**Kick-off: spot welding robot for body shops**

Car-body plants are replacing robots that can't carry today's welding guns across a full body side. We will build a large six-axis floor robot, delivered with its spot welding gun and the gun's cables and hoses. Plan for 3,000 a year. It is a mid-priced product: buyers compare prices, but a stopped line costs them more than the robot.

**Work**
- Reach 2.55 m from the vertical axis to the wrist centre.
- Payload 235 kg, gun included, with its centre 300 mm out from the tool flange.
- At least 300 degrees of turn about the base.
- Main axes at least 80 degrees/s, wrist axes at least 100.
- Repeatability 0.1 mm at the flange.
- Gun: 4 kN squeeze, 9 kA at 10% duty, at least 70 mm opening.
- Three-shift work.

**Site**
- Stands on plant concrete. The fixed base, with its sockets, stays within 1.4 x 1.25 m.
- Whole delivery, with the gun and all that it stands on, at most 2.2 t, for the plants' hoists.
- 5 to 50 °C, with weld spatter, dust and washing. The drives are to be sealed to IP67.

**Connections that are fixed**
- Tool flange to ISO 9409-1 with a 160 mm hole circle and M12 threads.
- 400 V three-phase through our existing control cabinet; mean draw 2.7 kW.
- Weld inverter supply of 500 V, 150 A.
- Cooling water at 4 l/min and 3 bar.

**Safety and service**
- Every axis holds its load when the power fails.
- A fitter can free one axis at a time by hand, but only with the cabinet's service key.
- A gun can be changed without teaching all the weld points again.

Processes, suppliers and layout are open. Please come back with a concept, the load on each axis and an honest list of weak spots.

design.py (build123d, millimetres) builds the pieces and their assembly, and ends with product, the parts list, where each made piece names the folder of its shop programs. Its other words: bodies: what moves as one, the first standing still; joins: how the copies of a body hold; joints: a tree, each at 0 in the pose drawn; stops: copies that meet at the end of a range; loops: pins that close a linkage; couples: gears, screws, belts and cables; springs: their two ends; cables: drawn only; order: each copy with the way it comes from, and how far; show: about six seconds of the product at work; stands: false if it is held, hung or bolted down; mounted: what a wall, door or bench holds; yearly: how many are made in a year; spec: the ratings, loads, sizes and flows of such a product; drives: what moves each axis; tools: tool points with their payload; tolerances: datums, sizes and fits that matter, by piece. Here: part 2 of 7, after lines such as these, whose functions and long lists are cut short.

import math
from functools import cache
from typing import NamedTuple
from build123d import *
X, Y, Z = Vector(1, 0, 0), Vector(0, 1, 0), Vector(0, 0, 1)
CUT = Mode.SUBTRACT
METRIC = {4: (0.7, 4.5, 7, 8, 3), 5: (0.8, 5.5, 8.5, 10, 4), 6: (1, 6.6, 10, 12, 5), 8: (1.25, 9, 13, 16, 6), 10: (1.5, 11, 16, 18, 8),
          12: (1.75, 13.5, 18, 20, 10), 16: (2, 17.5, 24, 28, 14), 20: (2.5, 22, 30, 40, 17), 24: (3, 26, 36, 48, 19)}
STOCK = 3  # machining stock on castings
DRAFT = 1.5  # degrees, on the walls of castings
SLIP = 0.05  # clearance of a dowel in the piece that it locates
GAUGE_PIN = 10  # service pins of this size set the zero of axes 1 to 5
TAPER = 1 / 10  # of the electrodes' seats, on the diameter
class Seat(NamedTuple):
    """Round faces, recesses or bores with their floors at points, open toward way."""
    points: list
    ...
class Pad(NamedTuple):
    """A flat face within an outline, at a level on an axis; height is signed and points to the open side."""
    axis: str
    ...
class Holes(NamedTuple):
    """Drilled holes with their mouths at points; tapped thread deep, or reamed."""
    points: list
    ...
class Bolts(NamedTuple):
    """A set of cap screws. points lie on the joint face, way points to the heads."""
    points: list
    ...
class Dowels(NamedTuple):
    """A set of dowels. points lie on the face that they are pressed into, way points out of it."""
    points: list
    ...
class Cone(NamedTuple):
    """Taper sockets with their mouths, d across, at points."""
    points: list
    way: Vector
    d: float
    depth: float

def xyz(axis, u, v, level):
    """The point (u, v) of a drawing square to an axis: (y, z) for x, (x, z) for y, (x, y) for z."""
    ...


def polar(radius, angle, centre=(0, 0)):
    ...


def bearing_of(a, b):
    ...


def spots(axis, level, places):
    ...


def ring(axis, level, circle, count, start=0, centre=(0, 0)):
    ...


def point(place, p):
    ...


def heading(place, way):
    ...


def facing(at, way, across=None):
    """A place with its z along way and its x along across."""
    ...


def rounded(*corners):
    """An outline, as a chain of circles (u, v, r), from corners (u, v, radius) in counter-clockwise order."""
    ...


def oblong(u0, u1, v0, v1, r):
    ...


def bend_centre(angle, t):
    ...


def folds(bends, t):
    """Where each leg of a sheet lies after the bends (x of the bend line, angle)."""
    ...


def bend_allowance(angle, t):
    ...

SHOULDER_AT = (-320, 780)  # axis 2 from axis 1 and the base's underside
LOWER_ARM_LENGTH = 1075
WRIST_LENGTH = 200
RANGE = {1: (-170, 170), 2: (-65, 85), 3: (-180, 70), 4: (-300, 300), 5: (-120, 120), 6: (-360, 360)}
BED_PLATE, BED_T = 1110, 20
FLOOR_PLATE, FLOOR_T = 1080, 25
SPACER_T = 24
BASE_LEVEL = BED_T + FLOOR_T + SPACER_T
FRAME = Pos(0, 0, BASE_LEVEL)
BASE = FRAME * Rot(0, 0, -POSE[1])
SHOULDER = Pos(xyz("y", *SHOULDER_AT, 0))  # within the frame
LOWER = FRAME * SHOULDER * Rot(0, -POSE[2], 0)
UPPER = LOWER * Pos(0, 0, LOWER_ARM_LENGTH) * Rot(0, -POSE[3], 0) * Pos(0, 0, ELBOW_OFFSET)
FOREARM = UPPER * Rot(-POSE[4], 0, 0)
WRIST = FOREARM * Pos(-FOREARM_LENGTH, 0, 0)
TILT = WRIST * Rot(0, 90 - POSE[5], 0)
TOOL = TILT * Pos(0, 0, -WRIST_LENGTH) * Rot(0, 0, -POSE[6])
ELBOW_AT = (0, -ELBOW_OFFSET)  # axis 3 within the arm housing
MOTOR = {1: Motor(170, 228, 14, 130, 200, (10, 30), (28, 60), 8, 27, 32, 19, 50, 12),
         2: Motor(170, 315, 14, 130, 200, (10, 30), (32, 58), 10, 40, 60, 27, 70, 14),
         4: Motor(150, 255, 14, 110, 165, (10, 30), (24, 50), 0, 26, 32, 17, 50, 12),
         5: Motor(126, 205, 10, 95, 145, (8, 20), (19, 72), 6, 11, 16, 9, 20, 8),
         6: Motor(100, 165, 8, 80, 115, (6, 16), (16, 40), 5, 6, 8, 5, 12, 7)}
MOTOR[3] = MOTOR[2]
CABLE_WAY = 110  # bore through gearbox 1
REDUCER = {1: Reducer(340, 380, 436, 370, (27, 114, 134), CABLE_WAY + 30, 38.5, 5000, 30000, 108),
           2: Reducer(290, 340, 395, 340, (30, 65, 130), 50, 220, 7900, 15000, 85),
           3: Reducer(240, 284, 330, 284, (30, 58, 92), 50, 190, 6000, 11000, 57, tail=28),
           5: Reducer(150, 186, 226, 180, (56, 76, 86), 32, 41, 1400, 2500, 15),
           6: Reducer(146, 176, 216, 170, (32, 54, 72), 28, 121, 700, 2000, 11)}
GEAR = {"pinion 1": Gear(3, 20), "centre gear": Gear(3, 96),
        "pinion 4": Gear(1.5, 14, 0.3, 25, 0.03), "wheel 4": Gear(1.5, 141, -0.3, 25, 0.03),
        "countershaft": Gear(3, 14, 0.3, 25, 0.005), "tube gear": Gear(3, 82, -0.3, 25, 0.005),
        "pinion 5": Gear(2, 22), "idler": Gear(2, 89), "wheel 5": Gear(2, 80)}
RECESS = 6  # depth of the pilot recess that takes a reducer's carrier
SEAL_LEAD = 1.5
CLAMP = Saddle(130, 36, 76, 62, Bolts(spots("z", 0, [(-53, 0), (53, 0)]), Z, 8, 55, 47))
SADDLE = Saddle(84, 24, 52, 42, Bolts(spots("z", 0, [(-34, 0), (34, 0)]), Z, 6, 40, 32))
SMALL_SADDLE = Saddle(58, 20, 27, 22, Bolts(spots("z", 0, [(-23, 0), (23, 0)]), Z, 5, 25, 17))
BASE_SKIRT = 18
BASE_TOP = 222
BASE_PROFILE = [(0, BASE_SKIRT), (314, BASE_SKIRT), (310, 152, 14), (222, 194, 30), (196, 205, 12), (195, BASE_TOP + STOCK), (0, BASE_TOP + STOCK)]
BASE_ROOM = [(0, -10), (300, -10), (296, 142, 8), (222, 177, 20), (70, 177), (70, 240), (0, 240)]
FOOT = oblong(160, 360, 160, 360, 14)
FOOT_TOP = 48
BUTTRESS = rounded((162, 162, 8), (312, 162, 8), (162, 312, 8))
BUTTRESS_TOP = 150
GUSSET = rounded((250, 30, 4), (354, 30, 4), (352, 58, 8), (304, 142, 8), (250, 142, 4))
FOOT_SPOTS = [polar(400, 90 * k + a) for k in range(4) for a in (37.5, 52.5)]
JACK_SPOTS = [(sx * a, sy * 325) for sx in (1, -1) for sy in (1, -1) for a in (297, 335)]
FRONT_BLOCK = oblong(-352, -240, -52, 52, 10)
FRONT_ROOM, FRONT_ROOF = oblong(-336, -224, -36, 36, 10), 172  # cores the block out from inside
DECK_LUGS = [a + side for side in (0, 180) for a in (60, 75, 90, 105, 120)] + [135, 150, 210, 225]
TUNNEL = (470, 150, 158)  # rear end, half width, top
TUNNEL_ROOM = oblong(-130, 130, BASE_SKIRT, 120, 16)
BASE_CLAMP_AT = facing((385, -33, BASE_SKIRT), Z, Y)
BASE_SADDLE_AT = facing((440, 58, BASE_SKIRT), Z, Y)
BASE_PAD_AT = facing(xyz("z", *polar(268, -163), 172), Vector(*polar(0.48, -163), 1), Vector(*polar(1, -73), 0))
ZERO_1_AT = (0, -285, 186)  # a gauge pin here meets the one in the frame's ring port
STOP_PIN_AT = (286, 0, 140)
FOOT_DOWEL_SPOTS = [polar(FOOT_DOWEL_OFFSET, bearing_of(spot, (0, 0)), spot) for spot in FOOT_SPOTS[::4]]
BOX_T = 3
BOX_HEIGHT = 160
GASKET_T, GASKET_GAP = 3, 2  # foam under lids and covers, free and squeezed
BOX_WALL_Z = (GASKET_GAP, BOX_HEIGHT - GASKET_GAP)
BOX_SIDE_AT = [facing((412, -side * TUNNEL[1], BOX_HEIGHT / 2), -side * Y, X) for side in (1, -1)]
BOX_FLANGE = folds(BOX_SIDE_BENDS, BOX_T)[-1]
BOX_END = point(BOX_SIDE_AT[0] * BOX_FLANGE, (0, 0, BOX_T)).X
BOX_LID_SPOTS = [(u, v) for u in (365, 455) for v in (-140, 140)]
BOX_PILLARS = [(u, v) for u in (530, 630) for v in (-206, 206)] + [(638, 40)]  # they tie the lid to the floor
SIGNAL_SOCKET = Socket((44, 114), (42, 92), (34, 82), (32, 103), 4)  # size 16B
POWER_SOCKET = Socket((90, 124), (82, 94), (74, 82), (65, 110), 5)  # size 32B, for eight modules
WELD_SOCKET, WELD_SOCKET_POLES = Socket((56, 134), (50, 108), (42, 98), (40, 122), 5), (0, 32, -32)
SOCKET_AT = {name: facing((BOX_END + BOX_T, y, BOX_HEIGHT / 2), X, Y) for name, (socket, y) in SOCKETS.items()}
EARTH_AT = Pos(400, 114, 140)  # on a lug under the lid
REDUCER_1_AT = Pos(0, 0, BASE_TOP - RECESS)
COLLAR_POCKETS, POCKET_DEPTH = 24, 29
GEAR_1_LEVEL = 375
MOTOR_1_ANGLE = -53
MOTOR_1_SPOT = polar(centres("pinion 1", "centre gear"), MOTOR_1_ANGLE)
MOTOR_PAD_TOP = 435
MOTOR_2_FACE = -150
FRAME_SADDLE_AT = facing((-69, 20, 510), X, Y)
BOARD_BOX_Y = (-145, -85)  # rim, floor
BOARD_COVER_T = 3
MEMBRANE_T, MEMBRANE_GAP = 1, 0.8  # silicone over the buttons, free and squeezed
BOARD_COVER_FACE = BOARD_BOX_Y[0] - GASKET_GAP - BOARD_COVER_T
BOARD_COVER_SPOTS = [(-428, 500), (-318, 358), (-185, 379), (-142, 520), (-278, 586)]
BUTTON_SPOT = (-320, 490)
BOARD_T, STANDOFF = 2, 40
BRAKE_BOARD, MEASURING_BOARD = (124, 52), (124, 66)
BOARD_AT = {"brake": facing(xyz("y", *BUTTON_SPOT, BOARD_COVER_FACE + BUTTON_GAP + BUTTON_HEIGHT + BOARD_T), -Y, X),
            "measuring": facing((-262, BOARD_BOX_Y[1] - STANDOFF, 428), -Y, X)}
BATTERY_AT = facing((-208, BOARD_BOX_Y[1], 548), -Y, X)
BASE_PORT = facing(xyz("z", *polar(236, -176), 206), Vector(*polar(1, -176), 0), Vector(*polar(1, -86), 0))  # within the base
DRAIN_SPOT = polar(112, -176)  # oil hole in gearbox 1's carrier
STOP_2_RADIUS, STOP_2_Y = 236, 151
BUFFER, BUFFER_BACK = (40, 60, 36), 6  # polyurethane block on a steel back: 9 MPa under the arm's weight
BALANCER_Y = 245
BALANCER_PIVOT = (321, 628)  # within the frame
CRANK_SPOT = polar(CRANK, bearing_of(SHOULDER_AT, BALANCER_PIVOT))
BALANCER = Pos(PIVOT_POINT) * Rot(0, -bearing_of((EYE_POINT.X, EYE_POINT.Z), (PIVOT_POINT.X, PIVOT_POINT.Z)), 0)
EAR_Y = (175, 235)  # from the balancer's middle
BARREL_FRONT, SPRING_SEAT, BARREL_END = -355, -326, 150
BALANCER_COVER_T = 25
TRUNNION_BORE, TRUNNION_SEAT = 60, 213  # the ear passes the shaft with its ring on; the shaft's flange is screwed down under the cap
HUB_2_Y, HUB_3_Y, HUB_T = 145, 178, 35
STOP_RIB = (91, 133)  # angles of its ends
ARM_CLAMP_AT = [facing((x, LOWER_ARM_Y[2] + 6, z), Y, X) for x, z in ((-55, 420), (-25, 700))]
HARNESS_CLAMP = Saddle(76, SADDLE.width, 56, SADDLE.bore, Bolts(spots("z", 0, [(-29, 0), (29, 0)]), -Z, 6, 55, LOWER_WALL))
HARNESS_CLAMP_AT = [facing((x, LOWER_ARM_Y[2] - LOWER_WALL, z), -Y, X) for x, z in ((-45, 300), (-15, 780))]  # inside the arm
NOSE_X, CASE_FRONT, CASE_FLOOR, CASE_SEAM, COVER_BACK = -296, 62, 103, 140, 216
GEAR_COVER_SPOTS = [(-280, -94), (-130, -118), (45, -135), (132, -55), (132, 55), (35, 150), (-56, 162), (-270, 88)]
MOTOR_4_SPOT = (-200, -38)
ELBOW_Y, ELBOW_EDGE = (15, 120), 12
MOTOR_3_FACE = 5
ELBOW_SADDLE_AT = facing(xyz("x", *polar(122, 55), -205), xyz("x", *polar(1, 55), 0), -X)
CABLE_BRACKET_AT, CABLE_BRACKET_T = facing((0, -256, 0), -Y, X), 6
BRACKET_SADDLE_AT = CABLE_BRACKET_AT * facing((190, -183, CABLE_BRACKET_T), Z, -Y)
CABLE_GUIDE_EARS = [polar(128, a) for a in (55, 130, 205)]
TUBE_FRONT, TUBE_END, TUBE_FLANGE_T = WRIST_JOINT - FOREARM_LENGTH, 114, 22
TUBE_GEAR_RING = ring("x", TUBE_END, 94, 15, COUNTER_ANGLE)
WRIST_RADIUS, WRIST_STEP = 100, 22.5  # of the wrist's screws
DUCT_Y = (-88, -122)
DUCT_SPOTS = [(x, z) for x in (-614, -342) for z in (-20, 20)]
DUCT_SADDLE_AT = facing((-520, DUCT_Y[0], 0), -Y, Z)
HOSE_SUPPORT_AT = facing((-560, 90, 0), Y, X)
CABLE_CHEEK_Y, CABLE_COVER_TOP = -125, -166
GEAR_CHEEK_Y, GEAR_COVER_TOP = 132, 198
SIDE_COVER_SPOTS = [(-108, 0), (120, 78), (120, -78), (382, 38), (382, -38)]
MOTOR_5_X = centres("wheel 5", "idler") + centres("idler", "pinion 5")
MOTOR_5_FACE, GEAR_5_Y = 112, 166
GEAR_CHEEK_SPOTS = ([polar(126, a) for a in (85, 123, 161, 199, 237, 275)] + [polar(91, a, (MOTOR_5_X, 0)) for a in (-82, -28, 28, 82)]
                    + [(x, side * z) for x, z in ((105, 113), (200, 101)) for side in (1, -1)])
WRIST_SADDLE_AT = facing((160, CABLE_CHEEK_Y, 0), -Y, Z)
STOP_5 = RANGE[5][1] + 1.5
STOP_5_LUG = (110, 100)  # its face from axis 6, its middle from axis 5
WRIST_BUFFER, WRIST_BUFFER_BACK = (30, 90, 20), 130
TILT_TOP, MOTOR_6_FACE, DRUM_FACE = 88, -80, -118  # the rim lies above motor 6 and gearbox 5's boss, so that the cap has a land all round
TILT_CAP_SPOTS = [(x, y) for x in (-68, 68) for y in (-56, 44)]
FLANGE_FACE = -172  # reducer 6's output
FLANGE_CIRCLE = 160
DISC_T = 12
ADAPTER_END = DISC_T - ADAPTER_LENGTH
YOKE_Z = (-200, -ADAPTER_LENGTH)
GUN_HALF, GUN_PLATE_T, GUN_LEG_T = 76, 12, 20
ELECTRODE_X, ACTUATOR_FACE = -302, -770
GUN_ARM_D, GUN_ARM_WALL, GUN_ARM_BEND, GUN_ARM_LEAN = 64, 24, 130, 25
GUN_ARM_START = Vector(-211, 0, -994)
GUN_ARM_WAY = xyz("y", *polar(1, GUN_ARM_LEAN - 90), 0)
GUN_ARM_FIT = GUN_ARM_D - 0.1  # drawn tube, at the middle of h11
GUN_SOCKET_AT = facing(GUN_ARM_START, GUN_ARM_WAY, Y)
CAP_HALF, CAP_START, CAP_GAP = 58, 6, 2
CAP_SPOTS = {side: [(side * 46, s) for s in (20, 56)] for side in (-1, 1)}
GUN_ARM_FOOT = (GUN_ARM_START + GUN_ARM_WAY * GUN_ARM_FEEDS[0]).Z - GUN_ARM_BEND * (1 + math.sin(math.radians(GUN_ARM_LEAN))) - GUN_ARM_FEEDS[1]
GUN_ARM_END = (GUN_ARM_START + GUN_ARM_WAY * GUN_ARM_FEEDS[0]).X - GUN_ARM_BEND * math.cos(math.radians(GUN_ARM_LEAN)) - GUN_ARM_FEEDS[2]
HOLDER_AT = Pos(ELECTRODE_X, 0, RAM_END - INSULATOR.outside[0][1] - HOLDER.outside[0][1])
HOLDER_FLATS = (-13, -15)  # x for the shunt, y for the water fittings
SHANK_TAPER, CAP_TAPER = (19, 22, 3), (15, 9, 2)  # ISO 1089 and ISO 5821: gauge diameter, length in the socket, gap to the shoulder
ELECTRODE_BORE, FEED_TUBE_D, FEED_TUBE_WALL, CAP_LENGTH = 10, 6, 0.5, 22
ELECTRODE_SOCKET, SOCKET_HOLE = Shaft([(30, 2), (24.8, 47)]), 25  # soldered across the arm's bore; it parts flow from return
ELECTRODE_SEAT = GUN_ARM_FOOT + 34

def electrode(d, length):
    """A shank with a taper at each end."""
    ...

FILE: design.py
MOVING_ELECTRODE, FIXED_ELECTRODE = electrode(30, 145), electrode(24, 31)
CAP_RISE = CAP_LENGTH - CAP_TAPER[1] - SHANK_TAPER[1]
UPPER_TIP = HOLDER_AT.position.Z - MOVING_ELECTRODE.length - CAP_RISE
LOWER_TIP = ELECTRODE_SEAT + FIXED_ELECTRODE.length + CAP_RISE
FEED_SEAT, FEED_GAP = 50, 14  # depth in the holder, and from a tube's mouth to the cap's tip
FEED_TUBE = {"upper": (UPPER_TIP + FEED_GAP, HOLDER_AT.position.Z + FEED_SEAT), "lower": (ELECTRODE_SEAT - ELECTRODE_SOCKET.length, LOWER_TIP - FEED_GAP)}
RECTIFIER_HALF, RECTIFIER_END = 46, -925
BUS_POLE, BUS_BAR_T = (-88, -888), 10  # from the rectifier to the arm's cap
SHUNT_D, SHUNT_RISE = 36, 21  # 630 mm2: 5 A/mm2 at the full duty, and about 100 C in its middle
SHUNT_MOUTH, SHUNT_STRAIGHT = 56, 12  # where it leaves each end, and how far it then runs straight
SHUNT_END_AT = [facing((-36, -10, RECTIFIER_END), -Z, Y), HOLDER_AT * facing((HOLDER_FLATS[0], 0, 80), -X, Y)]
WATER_PORT_AT = [*[facing((-74, y, RECTIFIER_END), -Z) for y in (-24, 6)],  # in and out of the transformer, out of the arm, in and out of the holder
                 facing(GUN_ARM_START + GUN_ARM_WAY * 90 - Y * GUN_ARM_D / 2, -Y),
                 *[HOLDER_AT * facing((0, HOLDER_FLATS[1], z), -Y) for z in (55, 32)]]
ARM_INLET_AT = facing((GUN_ARM_END, 0, GUN_ARM_FOOT - 19), -X, Y)
HOSE_HOLDER_AT = facing((-172, 74, -78), (-0.72, -0.55, -0.42))

# ---------------------------------------------------------------- dress pack brackets
BRACKET_T = 8
FRAME_BRACKET_AT = SHOULDER * facing((0, -98, 0), -Y, X)
FRAME_BRACKET = rounded((132, -12, 10), (196, -146, 12), (240, -104, 10), (264, -104, 10), (318, -44, 40), (420, -40, 5), (420, 26, 5), (300, 26, 40), (264, 14, 10), (240, 14, 10))
FRAME_BRACKET_BENDS = [(252, -30)]
FRAME_BRACKET_SPOTS = [(153, -23), (208, -20), (199, -124)]
FRAME_BRACKET_SPARES = [(290, -17), (290, -36)]
FRAME_CLAMP = Pos(352, 4, 0) * Rot(180, 0, 0)  # on the flat
HOSE_POST = rounded((236, 470, 10), (356, 470, 10), (444, 620, 60), (444, 936, 10), (384, 936, 10), (384, 610, 30), (352, 550, 8), (236, 550, 10))
HOSE_POST_T = 8
HOSE_POST_BENDS = [(330, -50)]
HOSE_POST_AT = facing((0, BALANCER_Y + EAR_Y[1] + HOSE_POST_T, 0), -Y, X)
POST_CLAMP_AT = HOSE_POST_AT * folds(HOSE_POST_BENDS, HOSE_POST_T)[1] * facing((414, 866, HOSE_POST_T), Z, Y)
ELBOW_BRACKET_AT = facing((0, ELBOW_Y[0] - 4, -292), -Y, -Z)
ELBOW_BRACKET = rounded((0, -70, 22), (379, -70, 4), (379, -104, 4), (435, -104, 6), (435, 44, 6), (411, 70, 10), (411, 310, 8), (379, 310, 8), (379, 70, 4), (0, 70, 22))
ELBOW_BRACKET_BENDS = [(81, 90), (356, 90)]
WELD_PLUG = Pos(403, -32, 0) * Rot(180, 0, 0)  # on the flat
WELD_POLES = (18, -7, -32)
WATER_SPOTS, WATER_COUPLING_X = [(-333.5, -408), (-293.5, -408)], (-70, 50)
SIGNAL_PLUG = Pos(320, 0, 0) * Rot(180, 0, 0)  # on the flat

# ---------------------------------------------------------------- places of the drives, each in its link's coordinates
MOTOR_AT = {1: Pos(*MOTOR_1_SPOT, MOTOR_PAD_TOP) * Rot(0, 0, MOTOR_1_ANGLE),
            2: facing(xyz("y", *SHOULDER_AT, MOTOR_2_FACE), -Y, X),
            3: facing(xyz("y", *ELBOW_AT, MOTOR_3_FACE), -Y, -Z),
            4: facing(xyz("x", *MOTOR_4_SPOT, CASE_FRONT), -X, Z),
            5: facing((MOTOR_5_X, MOTOR_5_FACE, 0), -Y, Z),
            6: Pos(0, 0, MOTOR_6_FACE)}
REDUCER_AT = {1: REDUCER_1_AT,
              2: facing(xyz("y", *SHOULDER_AT, HUB_2_Y), -Y, X),
              3: facing(xyz("y", *ELBOW_AT, HUB_3_Y), -Y, X),
              5: facing((0, 76, 0), Y, X),
              6: Pos(0, 0, FLANGE_FACE)}
DRIVE_LINK = {1: FRAME, 2: FRAME, 3: UPPER, 4: UPPER, 5: WRIST, 6: TILT}
CARRIER_LINK = {1: BASE, 2: LOWER, 3: LOWER, 5: TILT, 6: TOOL}
CARRIER_AT = {1: REDUCER_1_AT, 2: facing((0, HUB_2_Y, 0), -Y, X), 3: facing((0, HUB_3_Y, LOWER_ARM_LENGTH), -Y, X),
              5: REDUCER_AT[5], 6: Pos(0, 0, WRIST_LENGTH + FLANGE_FACE)}
# Screw rings in the reducers' own coordinates
CASE_BOLTS = {1: Bolts([p for k, p in enumerate(ring("z", 114, 404, COLLAR_POCKETS, 7.5)) if k % 3 != 2], -Z, 12, 80, 58),
              2: Bolts(ring("z", 65, 368, 24, 7.5), -Z, 12, 55, 35),
              3: Bolts(ring("z", 58, 307, 20), -Z, 12, 45, 28),
              5: Bolts(ring("z", 56, 206, 16), Z, 8, 30, 20),
              6: Bolts(ring("z", 54, 196, 24, 7.5), -Z, 8, 35, 22)}
CARRIER_BOLTS = {1: Bolts(ring("z", 0, 280, 12, 15), -Z, 16, 60, 36),
                 2: Bolts(ring("z", 0, 236, 18), -Z, 16, 60, HUB_T),
                 3: Bolts(ring("z", 0, 196, 15), -Z, 16, 60, HUB_T),
                 5: Bolts(ring("z", 0, 118, 10), Z, 12, 90, 75, 1.5, True),
                 6: Bolts(ring("z", 0, 124, 12, 15), -Z, 10, 30, 16)}
HARNESS_THREADS = HARNESS_CLAMP.bolts.moved(Pos(0, 0, HARNESS_CLAMP.height / 2))
SHUNT_BOLT = Bolts(spots("z", 0, [(0, 0)]), Z, 12, 40, 23, 2.5)
BOX_TAB_BOLTS = Bolts(spots("z", 0, [(22, -40), (22, 40)]), Z, 6, 12, BOX_T)
BOX_FLANGE_BOLTS = Bolts(spots("z", BOX_T, [(304, -60), (304, 60)]), Z, 6, 10, BOX_T)
BUFFER_BOLTS = Bolts(spots("z", 0, [(-34, -18), (-34, 18)]), Z, 8, 20, BUFFER_BACK)
WRIST_BUFFER_BOLTS = Bolts(spots("z", 0, [(0, -55), (0, 55)]), Z, 8, 20, BUFFER_BACK)
WELD_PLUG_BOLTS = Bolts(spots("z", 0, [(u, v) for u in (-14, 20) for v in (-54, 54)]), Z, 6, 65, 58)
WELD_GRIP_BOLTS = Bolts(spots("z", 58, [(u, v) for u in (-14, 20) for v in (-36, 36)]), Z, 6, 12, 0)  # they close its cable grips
SIGNAL_PLUG_BOLTS = Bolts(spots("z", 0, [(-34, -50), (-34, 50)]), Z, 6, 12, 6)
WATER_BOLTS = Bolts(spots("x", -50, [(-16, 32), (16, 32)]), -X, 5, 16, 6)
BUTTON_BOLTS = Bolts(spots("y", BOARD_COVER_FACE, [(BUTTON_SPOT[0] + u, BUTTON_SPOT[1] + v) for u, v in ((-57, 0), (0, 13), (57, 0))]), -Y, 5, 10, MEMBRANE_GAP + BOARD_COVER_T)


def board_holes(size):
    return [(u * (size[0] / 2 - 6), v * (size[1] / 2 - 6)) for u in (-1, 1) for v in (-1, 1)]


STANDOFF_AT = [BOARD_AT[name] * Pos(u, v, -STANDOFF) for name, size in (("brake", BRAKE_BOARD), ("measuring", MEASURING_BOARD)) for u, v in board_holes(size)]
FRAME_CLAMP_AT = FRAME_BRACKET_AT * folds(FRAME_BRACKET_BENDS, BRACKET_T)[1] * FRAME_CLAMP
SIGNAL_PLUG_AT = ELBOW_BRACKET_AT * folds(ELBOW_BRACKET_BENDS, BRACKET_T)[1] * SIGNAL_PLUG
WELD_PLUG_AT = ELBOW_BRACKET_AT * folds(ELBOW_BRACKET_BENDS, BRACKET_T)[2] * WELD_PLUG


def repeated(bolts, places):
    """One set of screws from the same pattern at several parallel places."""
    return bolts.moved(places[0])._replace(points=[p for place in places for p in bolts.moved(place).points])


def stop_2_place(end):
    """Where a buffer stands on the frame, facing the lower arm's stop rib 2 degrees past one end of its range."""
    way = 1 if end else -1
    angle = STOP_RIB[end] + RANGE[2][end] + 2 * way
    toward = xyz("y", *polar(1, angle - 90 * way), 0)
    return facing(xyz("y", *polar(STOP_2_RADIUS, angle, SHOULDER_AT), STOP_2_Y) - toward * BUFFER[2], toward, Y)


def stop_5_place(side):
    """Where a buffer stands in the wrist's throat, below (-1) or above (1) axis 4."""
    along, across = (xyz("y", *polar(1, side * (angle - STOP_5)), 0) for angle in (180, 90))
    return facing(along * STOP_5_LUG[1] + across * (STOP_5_LUG[0] + WRIST_BUFFER[2]), -across, along)


WRIST_BUFFER_AT = [stop_5_place(side) for side in (1, -1)]


def cap_bolts(side, length, over):
    return Bolts(spots("x", -CAP_GAP / 2, CAP_SPOTS[side]), X, 10, length, CAP_GAP / 2 + RECTIFIER_HALF + over, 2).moved(GUN_SOCKET_AT)


def gun_bolts(side, level, places, d, length, grip):
    return Bolts(spots("y", side * level, places), side * Y, d, length, grip)


# Every set of screws: the link's place, the body it belongs to, the screws in the link's coordinates.
DRIVE_BODY = {1: "frame", 2: "frame", 3: "arm housing", 4: "arm housing", 5: "forearm", 6: "tilt housing"}
CARRIER_BODY = {1: "base", 2: "lower arm", 3: "lower arm", 5: "tilt housing", 6: "tool"}
SIDES = {"left": -1, "right": 1}
SCREWS = {
    "Floor plate screw": (BASE, "base", Bolts(spots("z", BED_T - BASE_LEVEL, [(u, v) for u in (-470, 0, 470) for v in (-470, 0, 470) if u or v]), Z, 16, 45, FLOOR_T, 3)),
    "Foot screw": (BASE, "base", Bolts(spots("z", -SPACER_T, FOOT_SPOTS), Z, 24, 100, SPACER_T + FOOT_TOP, 4)),
    **{f"Box {name} screw": (BASE, "base", BOX_TAB_BOLTS.moved(place)) for name, place in zip(SIDES, BOX_SIDE_AT)},
    "Connector plate screw": (BASE, "base", repeated(BOX_FLANGE_BOLTS, [place * BOX_FLANGE for place in BOX_SIDE_AT])),
    "Socket screw": (BASE, "base", repeated(SIGNAL_SOCKET.bolts, [SOCKET_AT["gun"], SOCKET_AT["signals"]])),
    "Weld socket screw": (BASE, "base", WELD_SOCKET.bolts.moved(SOCKET_AT["weld"])),
    "Power socket screw": (BASE, "base", POWER_SOCKET.bolts.moved(SOCKET_AT["motors"])),
    "Earth screw": (BASE, "base", Bolts([EARTH_AT.position], Z, 8, 16, 2, 1.6)),
    "Box lid screw": (BASE, "base", Bolts(spots("z", TUNNEL[2], BOX_LID_SPOTS), Z, 6, 16, GASKET_GAP + BOX_T)),
    "Box floor screw": (BASE, "base", Bolts(spots("z", BOX_WALL_Z[0], BOX_LID_SPOTS), -Z, 6, 16, GASKET_GAP + BOX_T)),
    "Pillar top screw": (BASE, "base", Bolts(spots("z", BOX_HEIGHT, BOX_PILLARS), Z, 6, 12, BOX_T)),
    "Pillar foot screw": (BASE, "base", Bolts(spots("z", 0, BOX_PILLARS), -Z, 6, 12, BOX_T)),
    "Partition screw": (BASE, "base", Bolts(spots("x", BOX_END, [(-85, 50), (-85, 110)]), X, 6, 10, BOX_T)),
    "Base clamp screw": (BASE, "base", CLAMP.bolts.moved(BASE_CLAMP_AT)),
    "Base saddle screw": (BASE, "base", SADDLE.bolts.moved(BASE_SADDLE_AT)),
    "Frame saddle screw": (FRAME, "frame", SADDLE.bolts.moved(FRAME_SADDLE_AT)),
    "Elbow saddle screw": (UPPER, "arm housing", SADDLE.bolts.moved(ELBOW_SADDLE_AT)),
    "Cable bracket screw": (UPPER, "arm housing", Bolts(spots("z", 0, [(175, -128), (193, -128)]), Z, 6, 16, CABLE_BRACKET_T).moved(CABLE_BRACKET_AT)),
    "Bracket saddle screw": (UPPER, "arm housing", SMALL_SADDLE.bolts.moved(BRACKET_SADDLE_AT)),
    "Duct saddle screw": (FOREARM, "forearm", SMALL_SADDLE.bolts.moved(DUCT_SADDLE_AT)),
    "Wrist saddle screw": (WRIST, "forearm", SMALL_SADDLE.bolts.moved(WRIST_SADDLE_AT)),
    **{f"{name} buffer screw": (FRAME, "frame", BUFFER_BOLTS.moved(stop_2_place(end))) for end, name in enumerate(("Rear", "Front"))},
    **{f"{name} buffer screw": (WRIST, "forearm", WRIST_BUFFER_BOLTS.moved(place)) for name, place in zip(("Upper", "Lower"), WRIST_BUFFER_AT)},
    **{f"Trunnion {name} screw": (FRAME, "frame", Bolts(ring("y", BALANCER_Y + side * TRUNNION_SEAT, 76, 4, 0, BALANCER_PIVOT), side * Y, 8, 25, 8)) for name, side in SIDES.items()},
    "Eye pin screw": (LOWER, "lower arm", Bolts(ring("y", BALANCER_Y + 68, 58, 3, 0, CRANK_SPOT), Y, 8, 25, 8)),
    **{f"Motor {n} lid screw": (DRIVE_LINK[n], DRIVE_BODY[n], MOTOR[n].lid_bolts.moved(MOTOR_AT[n])) for n in MOTOR},
    **{f"Gearbox {n} case screw": (DRIVE_LINK[n], DRIVE_BODY[n], CASE_BOLTS[n].moved(REDUCER_AT[n])) for n in REDUCER},
    **{f"Gearbox {n} carrier screw": (CARRIER_LINK[n], CARRIER_BODY[n], CARRIER_BOLTS[n].moved(CARRIER_AT[n])) for n in REDUCER},
    **{f"Motor {n} screw": (DRIVE_LINK[n], DRIVE_BODY[n], MOTOR[n].bolts(MOTOR_AT[n])) for n in MOTOR},
    "Centre gear screw": (FRAME, "centre gear", Bolts(ring("z", GEAR_1_LEVEL, CABLE_WAY + 48, 6, MOTOR_1_ANGLE), Z, 8, 25, 16)),
    "Board screw": (FRAME, "frame", Bolts([point(place, (0, 0, STANDOFF)) for place in STANDOFF_AT], -Y, 4, 8, BOARD_T)),
    "Battery screw": (FRAME, "frame", Bolts(spots("z", 0, [(-44, 0), (44, 0)]), Z, 6, 12, 3).moved(BATTERY_AT)),
    "Board cover screw": (FRAME, "frame", Bolts(spots("y", BOARD_BOX_Y[0], BOARD_COVER_SPOTS), -Y, 6, 12, GASKET_GAP + BOARD_COVER_T)),
    "Button guard screw": (FRAME, "frame", BUTTON_BOLTS),
    "Frame bracket screw": (FRAME, "frame", Bolts(spots("z", 0, FRAME_BRACKET_SPOTS), Z, 10, 20, BRACKET_T).moved(FRAME_BRACKET_AT)),
    "Frame clamp screw": (FRAME, "frame", CLAMP.bolts.moved(FRAME_CLAMP_AT)),
    "Hose post screw": (FRAME, "frame", Bolts(spots("y", BALANCER_Y + EAR_Y[1], [(256, 490), (296, 490), (280, 536)]), Y, 10, 25, HOSE_POST_T)),
    "Post clamp screw": (FRAME, "frame", CLAMP.bolts.moved(POST_CLAMP_AT)),
    "Balancer cover screw": (BALANCER, "balancer", Bolts(ring("x", BARREL_END, 352, 8), X, 12, 45, BALANCER_COVER_T)),
    "Balancer lid screw": (BALANCER, "balancer", Bolts(ring("x", BARREL_END + BALANCER_COVER_T, 176, 4, 45), X, 8, 25, 10)),
    "Arm clamp screw": (LOWER, "lower arm", repeated(CLAMP.bolts, ARM_CLAMP_AT)),
    "Harness clamp screw": (LOWER, "lower arm", repeated(HARNESS_CLAMP.bolts, HARNESS_CLAMP_AT)),
    "Gear cover screw": (UPPER, "arm housing", Bolts(spots("x", CASE_SEAM, GEAR_COVER_SPOTS), X, 10, 40, 24)),
    "Cable guide screw": (UPPER, "arm housing", Bolts(spots("x", COVER_BACK, CABLE_GUIDE_EARS), X, 6, 12, 3, 1.6)),
    "Elbow bracket screw": (UPPER, "arm housing", Bolts(spots("z", 0, [(22, -46), (22, 46)]), Z, 10, 20, BRACKET_T).moved(ELBOW_BRACKET_AT)),
    "Weld plug screw": (UPPER, "arm housing", WELD_PLUG_BOLTS.moved(WELD_PLUG_AT)),
    "Weld grip screw": (UPPER, "arm housing", WELD_GRIP_BOLTS.moved(WELD_PLUG_AT)),
    "Signal plug screw": (UPPER, "arm housing", SIGNAL_PLUG_BOLTS.moved(SIGNAL_PLUG_AT)),
    "Water coupling screw": (UPPER, "arm housing", WATER_BOLTS.moved(WELD_PLUG_AT)),
    "Tube gear screw": (FOREARM, "forearm", Bolts([p for k, p in enumerate(TUBE_GEAR_RING) if k % 3], X, 12, 40, 19)),
    "Wrist screw": (FOREARM, "forearm", Bolts(spots("x", TUBE_FRONT, [polar(WRIST_RADIUS, WRIST_STEP * k) for k in range(-6, 7)]), X, 12, 40, TUBE_FLANGE_T)),
    "Duct screw": (FOREARM, "forearm", Bolts(spots("y", DUCT_Y[0], DUCT_SPOTS), -Y, 6, 30, 21)),
    "Hose support screw": (FOREARM, "forearm", Bolts(spots("z", 0, [(-36, 0), (36, 0)]), Z, 8, 20, 10).moved(HOSE_SUPPORT_AT)),
    "Side cover screw": (WRIST, "forearm", Bolts(spots("y", CABLE_CHEEK_Y, SIDE_COVER_SPOTS), -Y, 8, 20, 9)),
    "Wrist gear cover screw": (WRIST, "forearm", Bolts(spots("y", GEAR_CHEEK_Y, GEAR_CHEEK_SPOTS), Y, 6, 55, 44)),
    "Tilt cap screw": (TILT, "tilt housing", Bolts(spots("z", TILT_TOP, TILT_CAP_SPOTS), Z, 6, 20, 10)),
    "Adapter screw": (TOOL, "tool", Bolts(ring("z", 0, FLANGE_CIRCLE, 6, 30), -Z, 12, 120, 102)),
    "Yoke screw": (TOOL, "tool", Bolts(ring("z", ADAPTER_END, 152, 6), -Z, 12, 70, DISC_T + 30, 6)),
    "Gun leg screw": (TOOL, "tool", Bolts(spots("z", YOKE_Z[0], [(x, y) for x in (-128, -84, 44) for y in (-98, 98)]), Z, 10, 50, 28, 2)),
    **{f"Gun leg {name} screw": (TOOL, "tool", gun_bolts(side, GUN_HALF + GUN_PLATE_T, [(-118, -391), (-122, -496), (-48, -494), (16, -494)], 10, 30, GUN_LEG_T))
       for name, side in SIDES.items()},
    **{f"Gun plate {name} screw": (TOOL, "tool", gun_bolts(side, GUN_HALF, [(-146, z) for z in (-550, -690, -830)], 10, 30, GUN_PLATE_T)) for name, side in SIDES.items()},
    **{f"Transformer {name} screw": (TOOL, "tool", gun_bolts(side, GUN_HALF, [(-108, -594), (22, -594), (22, -828)], 10, 25, GUN_PLATE_T)) for name, side in SIDES.items()},
    "Actuator screw": (TOOL, "tool", Bolts(spots("z", ACTUATOR_FACE, [(ELECTRODE_X + u, v) for u in (-30, 30) for v in (-38, 38)]), Z, 8, 30, 14)),
    "Gun arm screw": (TOOL, "tool", cap_bolts(-1, 70, 0)),
    "Gun arm pole screw": (TOOL, "tool", cap_bolts(1, 80, BUS_BAR_T)),
    "Bus bar screw": (TOOL, "tool", Bolts(spots("y", RECTIFIER_HALF, [BUS_POLE]), Y, 12, 30, BUS_BAR_T, 2.5)),
    "Rectifier shunt screw": (TOOL, "tool", SHUNT_BOLT.moved(SHUNT_END_AT[0])),
    "Holder shunt screw": (TOOL, "gun ram", SHUNT_BOLT.moved(SHUNT_END_AT[1])),
    "Signal box screw": (TOOL, "tool", gun_bolts(-1, GUN_HALF + GUN_PLATE_T, [(-106, -812), (-26, -812)], 6, 12, 4)),
    "Manifold screw": (TOOL, "tool", gun_bolts(-1, GUN_HALF, [(-179, -580), (-179, -536)], 6, 30, 20)),
    "Hose holder screw": (TOOL, "tool", Bolts(spots("z", YOKE_Z[1], [(-140, -50), (-140, -22)]), Z, 8, 25, 10)),
}
BOLTS = {name: bolts for name, (place, body, bolts) in SCREWS.items()}
FOOT_DOWELS = Dowels(spots("z", -SPACER_T, FOOT_DOWEL_SPOTS), Z, 16, 60, 16)
# Every joint from the flange to the gun's arm is dowelled, so that the tool point comes back after a change
GUN_DOWELS = {"adapter": Dowels(spots("z", ADAPTER_END, [polar(88, 15)]), -Z, sunk=16), "disc": Dowels(spots("z", YOKE_Z[1], [polar(88, 195)]), Z, sunk=16),
              **{f"yoke {name}": Dowels(spots("z", YOKE_Z[0], [(x, side * 98) for x in (-106, 22)]), Z) for name, side in SIDES.items()},
              **{f"leg {name}": Dowels(spots("y", side * (GUN_HALF + GUN_PLATE_T), [(-118, -420), (-16, -494)]), side * Y) for name, side in SIDES.items()},
              **{f"plate {name}": Dowels(spots("y", side * GUN_HALF, [(-146, -580), (-146, -800)]), side * Y) for name, side in SIDES.items()},
              "arm": Dowels([(-GUN_ARM_FIT / 2, 0, 38)], -X).moved(GUN_SOCKET_AT)}


# ================================================================ sketches and features
def belt(shape):
    """Each circle of a chain with the angles at which a belt runs on and off it; a negative radius is a hollow."""
    off = [bearing_of(a, b) - math.degrees(math.acos((a[2] - b[2]) / math.dist(a[:2], b[:2]))) for a, b in zip(shape, shape[1:] + shape[:1])]
    return [(circle, come, come + (go - come) % 360 - (360 if circle[2] < 0 else 0)) for circle, come, go in zip(shape, off[-1:] + off, off)]


def wire(axis, shape, level):
    """The outline round a chain of circles."""
    if len(shape) == 1:
        return Wire.make_circle(shape[0][2], Plane(xyz(axis, *shape[0][:2], level), xyz(axis, 1, 0, 0), xyz(axis, 0, 0, 1)))
    arcs = [[xyz(axis, *polar(circle[2], angle, circle), level) for angle in (come, (come + go) / 2, go)] for circle, come, go in belt(shape)]
    return Wire([edge for arc, after in zip(arcs, arcs[1:] + arcs[:1]) for edge in (Edge.make_three_point_arc(*arc), Edge.make_line(arc[2], after[0]))])


def prism(axis, shape, start, end, edge=0, draft=0, both=False):
    """An outline extruded from start to end; it narrows by draft degrees, and its far edge (or both) is rounded."""
    way = xyz(axis, 0, 0, end - start)
    solid = Solid.extrude(Face(wire(axis, shape, start)), way)
    if draft:
        walls = [face for face in solid.faces() if abs(face.normal_at().dot(way)) < 1e-4]
        solid = solid.draft(walls, Plane(xyz(axis, 0, 0, start), z_dir=way), draft)
    levels = (start, end) if both else (end,)
    rims = [e for e in solid.edges() if any(abs(e.center().dot(xyz(axis, 0, 0, 1)) - level) < 1e-4 for level in levels)]
    return solid.fillet(edge, rims) if edge else solid


def parted(shape, half, edge=0):
    """An outline extruded both ways along y from a parting, with draft."""
    near, far = (prism("y", shape, 0, side * half, edge, DRAFT) for side in (-1, 1))
    return near + far


def boss(axis, centre, radius, start, end, edge=0, draft=0):
    return prism(axis, [(*centre, radius)], start, end, edge, draft)


def section(profile):
    """A half section in the XZ plane from corners (r, z) or (r, z, fillet)."""
    face = Face(Wire.make_polygon([(p[0], 0, p[1]) for p in profile]))
    for r, z, radius in (p for p in profile if len(p) == 3):
        face = face.fillet_2d(radius, [face.vertices().sort_by_distance((r, 0, z))[0]])
    return face


def turned(axis, profile, centre=(0, 0)):
    """A half section (r, level) revolved about an axis."""
    return facing(xyz(axis, *centre, 0), xyz(axis, 0, 0, 1), xyz(axis, *polar(1, -80), 0)) * Solid.revolve(section(profile), 360, Axis.Z)


def drill_point(d):
    """The length of a twist drill's point; drills over 25 are flat."""
    return d / 2 * math.tan(math.radians(31)) * (d <= 25)


def notches(axis, bolts, spine, height):
    """Recesses for screw heads in a cover's flank, open on the side away from a line along its middle."""
    line, r = Edge.make_line(*spots(axis, 0, spine)), METRIC[bolts.d][3] / 2 + 0.5
    level, way = (vector.dot(xyz(axis, 0, 0, 1)) for vector in (bolts.heads[0], bolts.way))
    middles = on_drawing(axis, [line.closest_points(p)[0] for p in bolts.points])
    return [Pad(axis, [(*spot, r), (*polar(2 * r, bearing_of(middle, spot), spot), r)], level, way * height) for spot, middle in zip(on_drawing(axis, bolts.points), middles)]


def cone_line(cone):
    """Corners (r, z) of a taper socket, from its chamfered mouth."""
    return [(cone.d / 2 + 0.5, 0), *[((cone.d - TAPER * z) / 2, -z) for z in (0.5, cone.depth)]]


def cutters(feature):
    """The metal that a machined feature takes away."""
    if isinstance(feature, Pad):
        return [prism(feature.axis, feature.shape, feature.level, feature.level + feature.height)]
    r = feature.d / 2
    if isinstance(feature, Seat):
        mouth = [(r, feature.height - feature.lead), (r + feature.lead, feature.height)] if feature.lead else [(r, feature.height)]
        profile = list(dict.fromkeys([(0, 0), (r, 0), *mouth, (0, feature.height)]))
    elif isinstance(feature, Cone):
        profile = [(0, 0), *cone_line(feature), (0, -feature.depth)]
    else:
        core = r - feature.pitch / 2
        thread = [(r, -feature.thread), (core, -feature.thread)] if feature.thread else []
        profile = [(0, 0), (r, 0), *thread, (core, -feature.depth), (0, -feature.depth - drill_point(2 * core))]
    tool = Solid.revolve(section(profile), 360, Axis.Z)
    return [facing(p, feature.way) * tool for p in feature.points]


def machine(features):
    """Cuts features from the part that is being built."""
    if features:
        add([solid for feature in features for solid in cutters(feature)], mode=CUT, clean=False)


def blend(part, bodies, radius):
    """Joins bodies to the part that is being built, with a cast fillet along the seam."""
    add(bodies)
    fillet(part.edges(Select.NEW), radius)


def steps_line(steps, chamfer_size, outward, cones=None):
    """Corners (r, z) of a stepped shaft (outward 1) or bore (-1), chamfered where an edge stands out."""
    line, z = [], 0
    ends = [(cones or {}).get(k, d) for k, (d, length) in enumerate(steps)]
    for k, (d, length) in enumerate(steps):
        drop = [outward * (d - ends[k - 1]) / 2 if k else d, outward * (ends[k] - steps[k + 1][0]) / 2 if steps[k + 1:] else d]
        first, last = (chamfer_size if fall >= chamfer_size else 0 for fall in drop)
        slope = (ends[k] - d) / 2 / length
        line += [(d / 2 - outward * first, z), (d / 2 + slope * first, z + first),
                 (ends[k] / 2 - slope * last, z + length - last), (ends[k] / 2 - outward * last, z + length)]
        z += length
    return list(dict.fromkeys(line))


def shaft_section(shaft):
    outside = steps_line(shaft.outside, shaft.chamfer, 1, shaft.cones)
    inside = steps_line(shaft.inside, shaft.chamfer, -1) or [(0, 0), (0, outside[-1][1])]
    return section(outside + inside[::-1])


def toothed_span(shaft, gear):
    """From where to where a shaft carries the gear's teeth."""
    k = [d for d, length in shaft.outside].index(gear.outside)
    start = sum(length for d, length in shaft.outside[:k])
    return start, start + shaft.outside[k][1]

def toothed_rim(gear, level):
    """The teeth that a rack generates; a gap lies on +x."""
    m, slope, tip = gear.module, math.tan(math.radians(gear.pressure)), 0.2 * gear.module
    root = gear.radius + m * (gear.shift - 1.25)
    land = m * (math.pi / 4 + gear.backlash / 2 - 1.25 * slope)
    rack = [polar(tip, -a, (land - tip * math.tan(math.radians(45 - gear.pressure / 2)), root + tip)) for a in (gear.pressure, *range(30, 91, 10))]
    rack += [(land + slope * m * k / 20, root + m * k / 20) for k in range(3, 50)]

    def half_angle(r):
        reach = [(u, h, way * math.sqrt(max(r * r - h * h, 0))) for u, h in rack if h <= r + 1e-9 for way in (1, -1)]
        return math.degrees(max(math.atan2(s, h) - (s - u) / gear.radius for u, h, s in reach))

    flank = [(r, half_angle(r)) for r in (root + m * k for k in (0, 0.06, 0.2, 0.5, 0.9, 1.55, 2.25))]
    pitch, edges = 360 / gear.teeth, []
    for k in range(gear.teeth):
        up, down = ([xyz("z", *polar(r, pitch * j + way * a), level) for r, a in flank] for j, way in ((k, 1), (k + 1, -1)))
        edges += [*[Edge.make_three_point_arc(*up[j:j + 3]) for j in (0, 2, 4)], Edge.make_line(up[-1], down[-1]),
                  *[Edge.make_three_point_arc(*down[::-1][j:j + 3]) for j in (0, 2, 4)],
                  Edge.make_line(down[0], xyz("z", *polar(root, pitch * (k + 1) + flank[0][1]), level))]
    return Face(Wire(edges), [wire("z", [(0, 0, root - m)], level)])


KEY_HEIGHT = {5: (5, 3), 6: (6, 3.5), 8: (7, 4), 10: (8, 5)}  # DIN 6885 by width: height, depth in the shaft
KEY_PLAY = 0.3  # over the key's back


def key_top(d, width):
    return d / 2 + KEY_HEIGHT[width][0] - KEY_HEIGHT[width][1]


def keyway(d, width, start, end):
    """A hub's keyway on +x."""
    return Solid.make_box(key_top(d, width) + KEY_PLAY, width, end - start, Plane((0, -width / 2, start)))


def key(d, width, start, end):
    """A round-ended key in a shaft, on +x."""
    return prism("x", [(0, start + width / 2, width / 2), (0, end - width / 2, width / 2)], d / 2 - KEY_HEIGHT[width][1], key_top(d, width))


def square_key(d, width, start, end):
    """A square-ended key in a shaft, on +x."""
    return Solid.make_box(KEY_HEIGHT[width][0], width, end - start, Plane((d / 2 - KEY_HEIGHT[width][1], -width / 2, start)))


def flat_pattern(shape, *windows):
    return Face(wire("z", shape, 0), [wire("z", window, 0) for window in windows])


def round_holes(places, d):
    return [[(*tuple(p)[:2], d / 2)] for p in places]


def on_drawing(axis, points):
    return [{"x": (p.Y, p.Z), "y": (p.X, p.Z), "z": (p.X, p.Y)}[axis] for p in points]


def clearance_holes(axis, *names):
    return [hole for name in names for hole in round_holes(on_drawing(axis, BOLTS[name].points), METRIC[BOLTS[name].d][1])]


def folded(flat, t, bends):
    """The legs and bend zones of a sheet."""
    sheet, legs, solids, start = Solid.extrude(flat_pattern(*flat), (0, 0, t)), folds(bends, t), [], -2000
    for leg, (x, angle) in zip(legs, [*bends, (2000, 0)]):
        half = bend_allowance(angle, t) / 2
        straight = (sheet & Solid.make_box(x - half - start, 4000, t, Plane((start, -2000, 0)))).solid()
        solids.append(leg * straight)
        if angle:
            hinge = Axis((x - half, 0, bend_centre(angle, t)), (0, -angle, 0))
            solids.append(leg * Solid.revolve(straight.faces().sort_by(Axis.X)[-1], abs(angle), hinge))
        start = x + half
    return solids


def make_turned(shaft, features=()):
    with BuildPart() as piece:
        revolve(shaft_section(shaft), Axis.Z)
        machine(features)
    return piece.part


def make_gear(shaft, name, key_width=0, features=()):
    start, end = toothed_span(shaft, GEAR[name])
    with BuildPart() as gear:
        revolve(shaft_section(shaft), Axis.Z)
        add(tube(GEAR[name].outside + 2, GEAR[name].outside - 5 * GEAR[name].module, start, end), mode=CUT)
        if key_width:
            add(keyway(round(shaft.inside[0][0]), key_width, 0, shaft.inside[0][1]), mode=CUT)
        machine(features)
        add(Solid.extrude(toothed_rim(GEAR[name], start), (0, 0, end - start)))
    return gear.part


def make_sheet(flat, t, bends=(), features=()):
    with BuildPart() as sheet:
        add(folded(flat, t, bends))
        machine(features)
    return sheet.part


def make_casting(blank, features):
    with BuildPart() as piece:
        add(blank)
        machine(features)
    return piece.part


def oil_port(place, depth=20):
    """Spot face and M20 x 1.5 thread for a DIN 908 plug."""
    way = heading(place, Z)
    return [Seat([place.position], way, 30, 12), Holes([place.position], way, 20, depth + 4, depth, 1.5)]


def slanted_port(place, depth):
    """The same on a slanted boss, which is faced on an angle plate and drilled in a jig."""
    way = heading(place, Z)
    return [Seat([place.position], way, 28, 8), Holes([place.position], way, 20, depth, 18, 1.5)]


def seal_lead(place, d):
    """The chamfer over which a motor's O-ring enters a bore that is cut from the other side."""
    return Seat([point(place, (0, 0, -SEAL_LEAD))], heading(place, Z), d, SEAL_LEAD, d, SEAL_LEAD)


def gauge_hole(at, way, depth):
    return Holes([at], way, GAUGE_PIN, depth, ream=True)


# ================================================================ base
@cache
def base_blank():
    end, half, top = TUNNEL
    with BuildPart() as foot:
        add(prism("z", FOOT, BASE_SKIRT, FOOT_TOP + STOCK, edge=4, draft=2))
        add(prism("z", BUTTRESS, FOOT_TOP, BUTTRESS_TOP, edge=4, draft=1.5))
        add([prism(axis, GUSSET, 168, 188, edge=3, both=True) for axis in "xy"])
    with BuildPart() as base:
        add(turned("z", BASE_PROFILE))
        blend(base, [Rot(0, 0, 90 * k) * foot.part for k in range(4)], 12)
        add([boss("z", spot, 40, BASE_SKIRT, -STOCK, draft=3) for spot in FOOT_SPOTS])
        blend(base, prism("z", FRONT_BLOCK, BASE_SKIRT, 188, edge=4, draft=1.5), 10)
        blend(base, [Rot(0, 0, a) * prism("z", oblong(225, 304, -17, 17, 8), 140, 186, edge=4, draft=3) for a in DECK_LUGS], 5)
        add(BASE_PORT * boss("z", (0, 0), 15.5, -45, STOCK, edge=2))
        add(BASE_PAD_AT * prism("z", oblong(-21, 21, -22, 22, 4), -6, 4, edge=2))
        blend(base, boss("z", STOP_PIN_AT[:2], 42, 120, 195 + STOCK, draft=3), 7)
        add(prism("z", oblong(250, end, -half - STOCK, half + STOCK, 6), BASE_SKIRT, top + STOCK))
        add(prism("z", oblong(250, end, -half - STOCK, half + STOCK, 6), BASE_SKIRT, BOX_WALL_Z[0] - STOCK, draft=2))
        add(turned("z", BASE_ROOM) - boss("z", STOP_PIN_AT[:2], 42, 124, 200), mode=CUT)
        add(prism("z", FRONT_ROOM, BASE_SKIRT, FRONT_ROOF, edge=6, draft=DRAFT), mode=CUT)
        add(prism("x", TUNNEL_ROOM, 200, end + 10), mode=CUT)
        add(prism("z", oblong(350, end + 30, 20 - half, half - 20, 16), 60, 200), mode=CUT)
        add(EARTH_AT * prism("z", oblong(-16, 16, -14, 28, 8), -30, STOCK))
    return base.part


BASE_PORT_FACE, BASE_PORT_THREAD = slanted_port(BASE_PORT, 24)
BASE_CUTS = [
    Seat(spots("z", 0, FOOT_SPOTS), -Z, 90, STOCK + 1),
    Seat([(0, 0, BASE_TOP - RECESS - CARRIER_BOLTS[1].grip)], -Z, 320, STOCK + 1, 130),
    Seat([(0, 0, BASE_TOP)], Z, 400, STOCK + 1, 130),
    Seat([REDUCER_1_AT.position], Z, REDUCER[1].carrier, RECESS, 130, 1),
    BOLTS["Gearbox 1 carrier screw"].clear_from_joint(),
    BOLTS["Foot screw"].sunk(STOCK + 1),
    Seat(spots("z", -0.5, FOOT_SPOTS), Z, METRIC[24][1], FOOT_TOP + 0.5),
    Holes(spots("z", FOOT_TOP + STOCK, JACK_SPOTS), Z, 16, 42, 38, 2),
    Pad("z", oblong(335, 490, -170, 170, 26), TUNNEL[2], STOCK + 1),
    Seat([(*STOP_PIN_AT[:2], 195)], Z, 90, STOCK + 1),
    Seat([STOP_PIN_AT], Z, 40, 55, lead=1),
    BOLTS["Box lid screw"].tapped(),
    Pad("z", oblong(240, 490, -170, 170, 26), BOX_WALL_Z[0], -STOCK - 1),
    BOLTS["Box floor screw"].tapped(),
    Holes(spots("z", 0, FOOT_DOWEL_SPOTS[:1]), -Z, FOOT_DOWELS.d + 2 * SLIP, 23, ream=True),
    Pad("z", [(*polar(way, bearing_of(*FOOT_DOWEL_SPOTS), FOOT_DOWEL_SPOTS[1]), FOOT_DOWELS.d / 2 + SLIP) for way in (-1, 1)], 23, -24),  # the far dowel's slot
    gauge_hole(ZERO_1_AT, Z, 20),
    BASE_PORT_THREAD,
    Holes([BASE_PORT.position], heading(BASE_PORT, Z), 11, 128),  # oil way from the drain hole
    Holes([(*DRAIN_SPOT, BASE_TOP - RECESS)], Z, 7, 10),
    Pad("z", oblong(372, 428, 80, 127, 11), EARTH_AT.position.Z, STOCK + 1),
    BOLTS["Earth screw"].tapped(),
    *[Pad("y", oblong(395, 500, -10, 190, 26), side * TUNNEL[1], side * (STOCK + 1)) for side in SIDES.values()],
    *[BOLTS[f"Box {name} screw"].tapped() for name in SIDES],
]
TUNNEL_CUTS = [BOLTS["Base clamp screw"].tapped(), BOLTS["Base saddle screw"].tapped()]


def make_base():
    return make_casting(base_blank(), BASE_CUTS + TUNNEL_CUTS + [BASE_PORT_FACE])
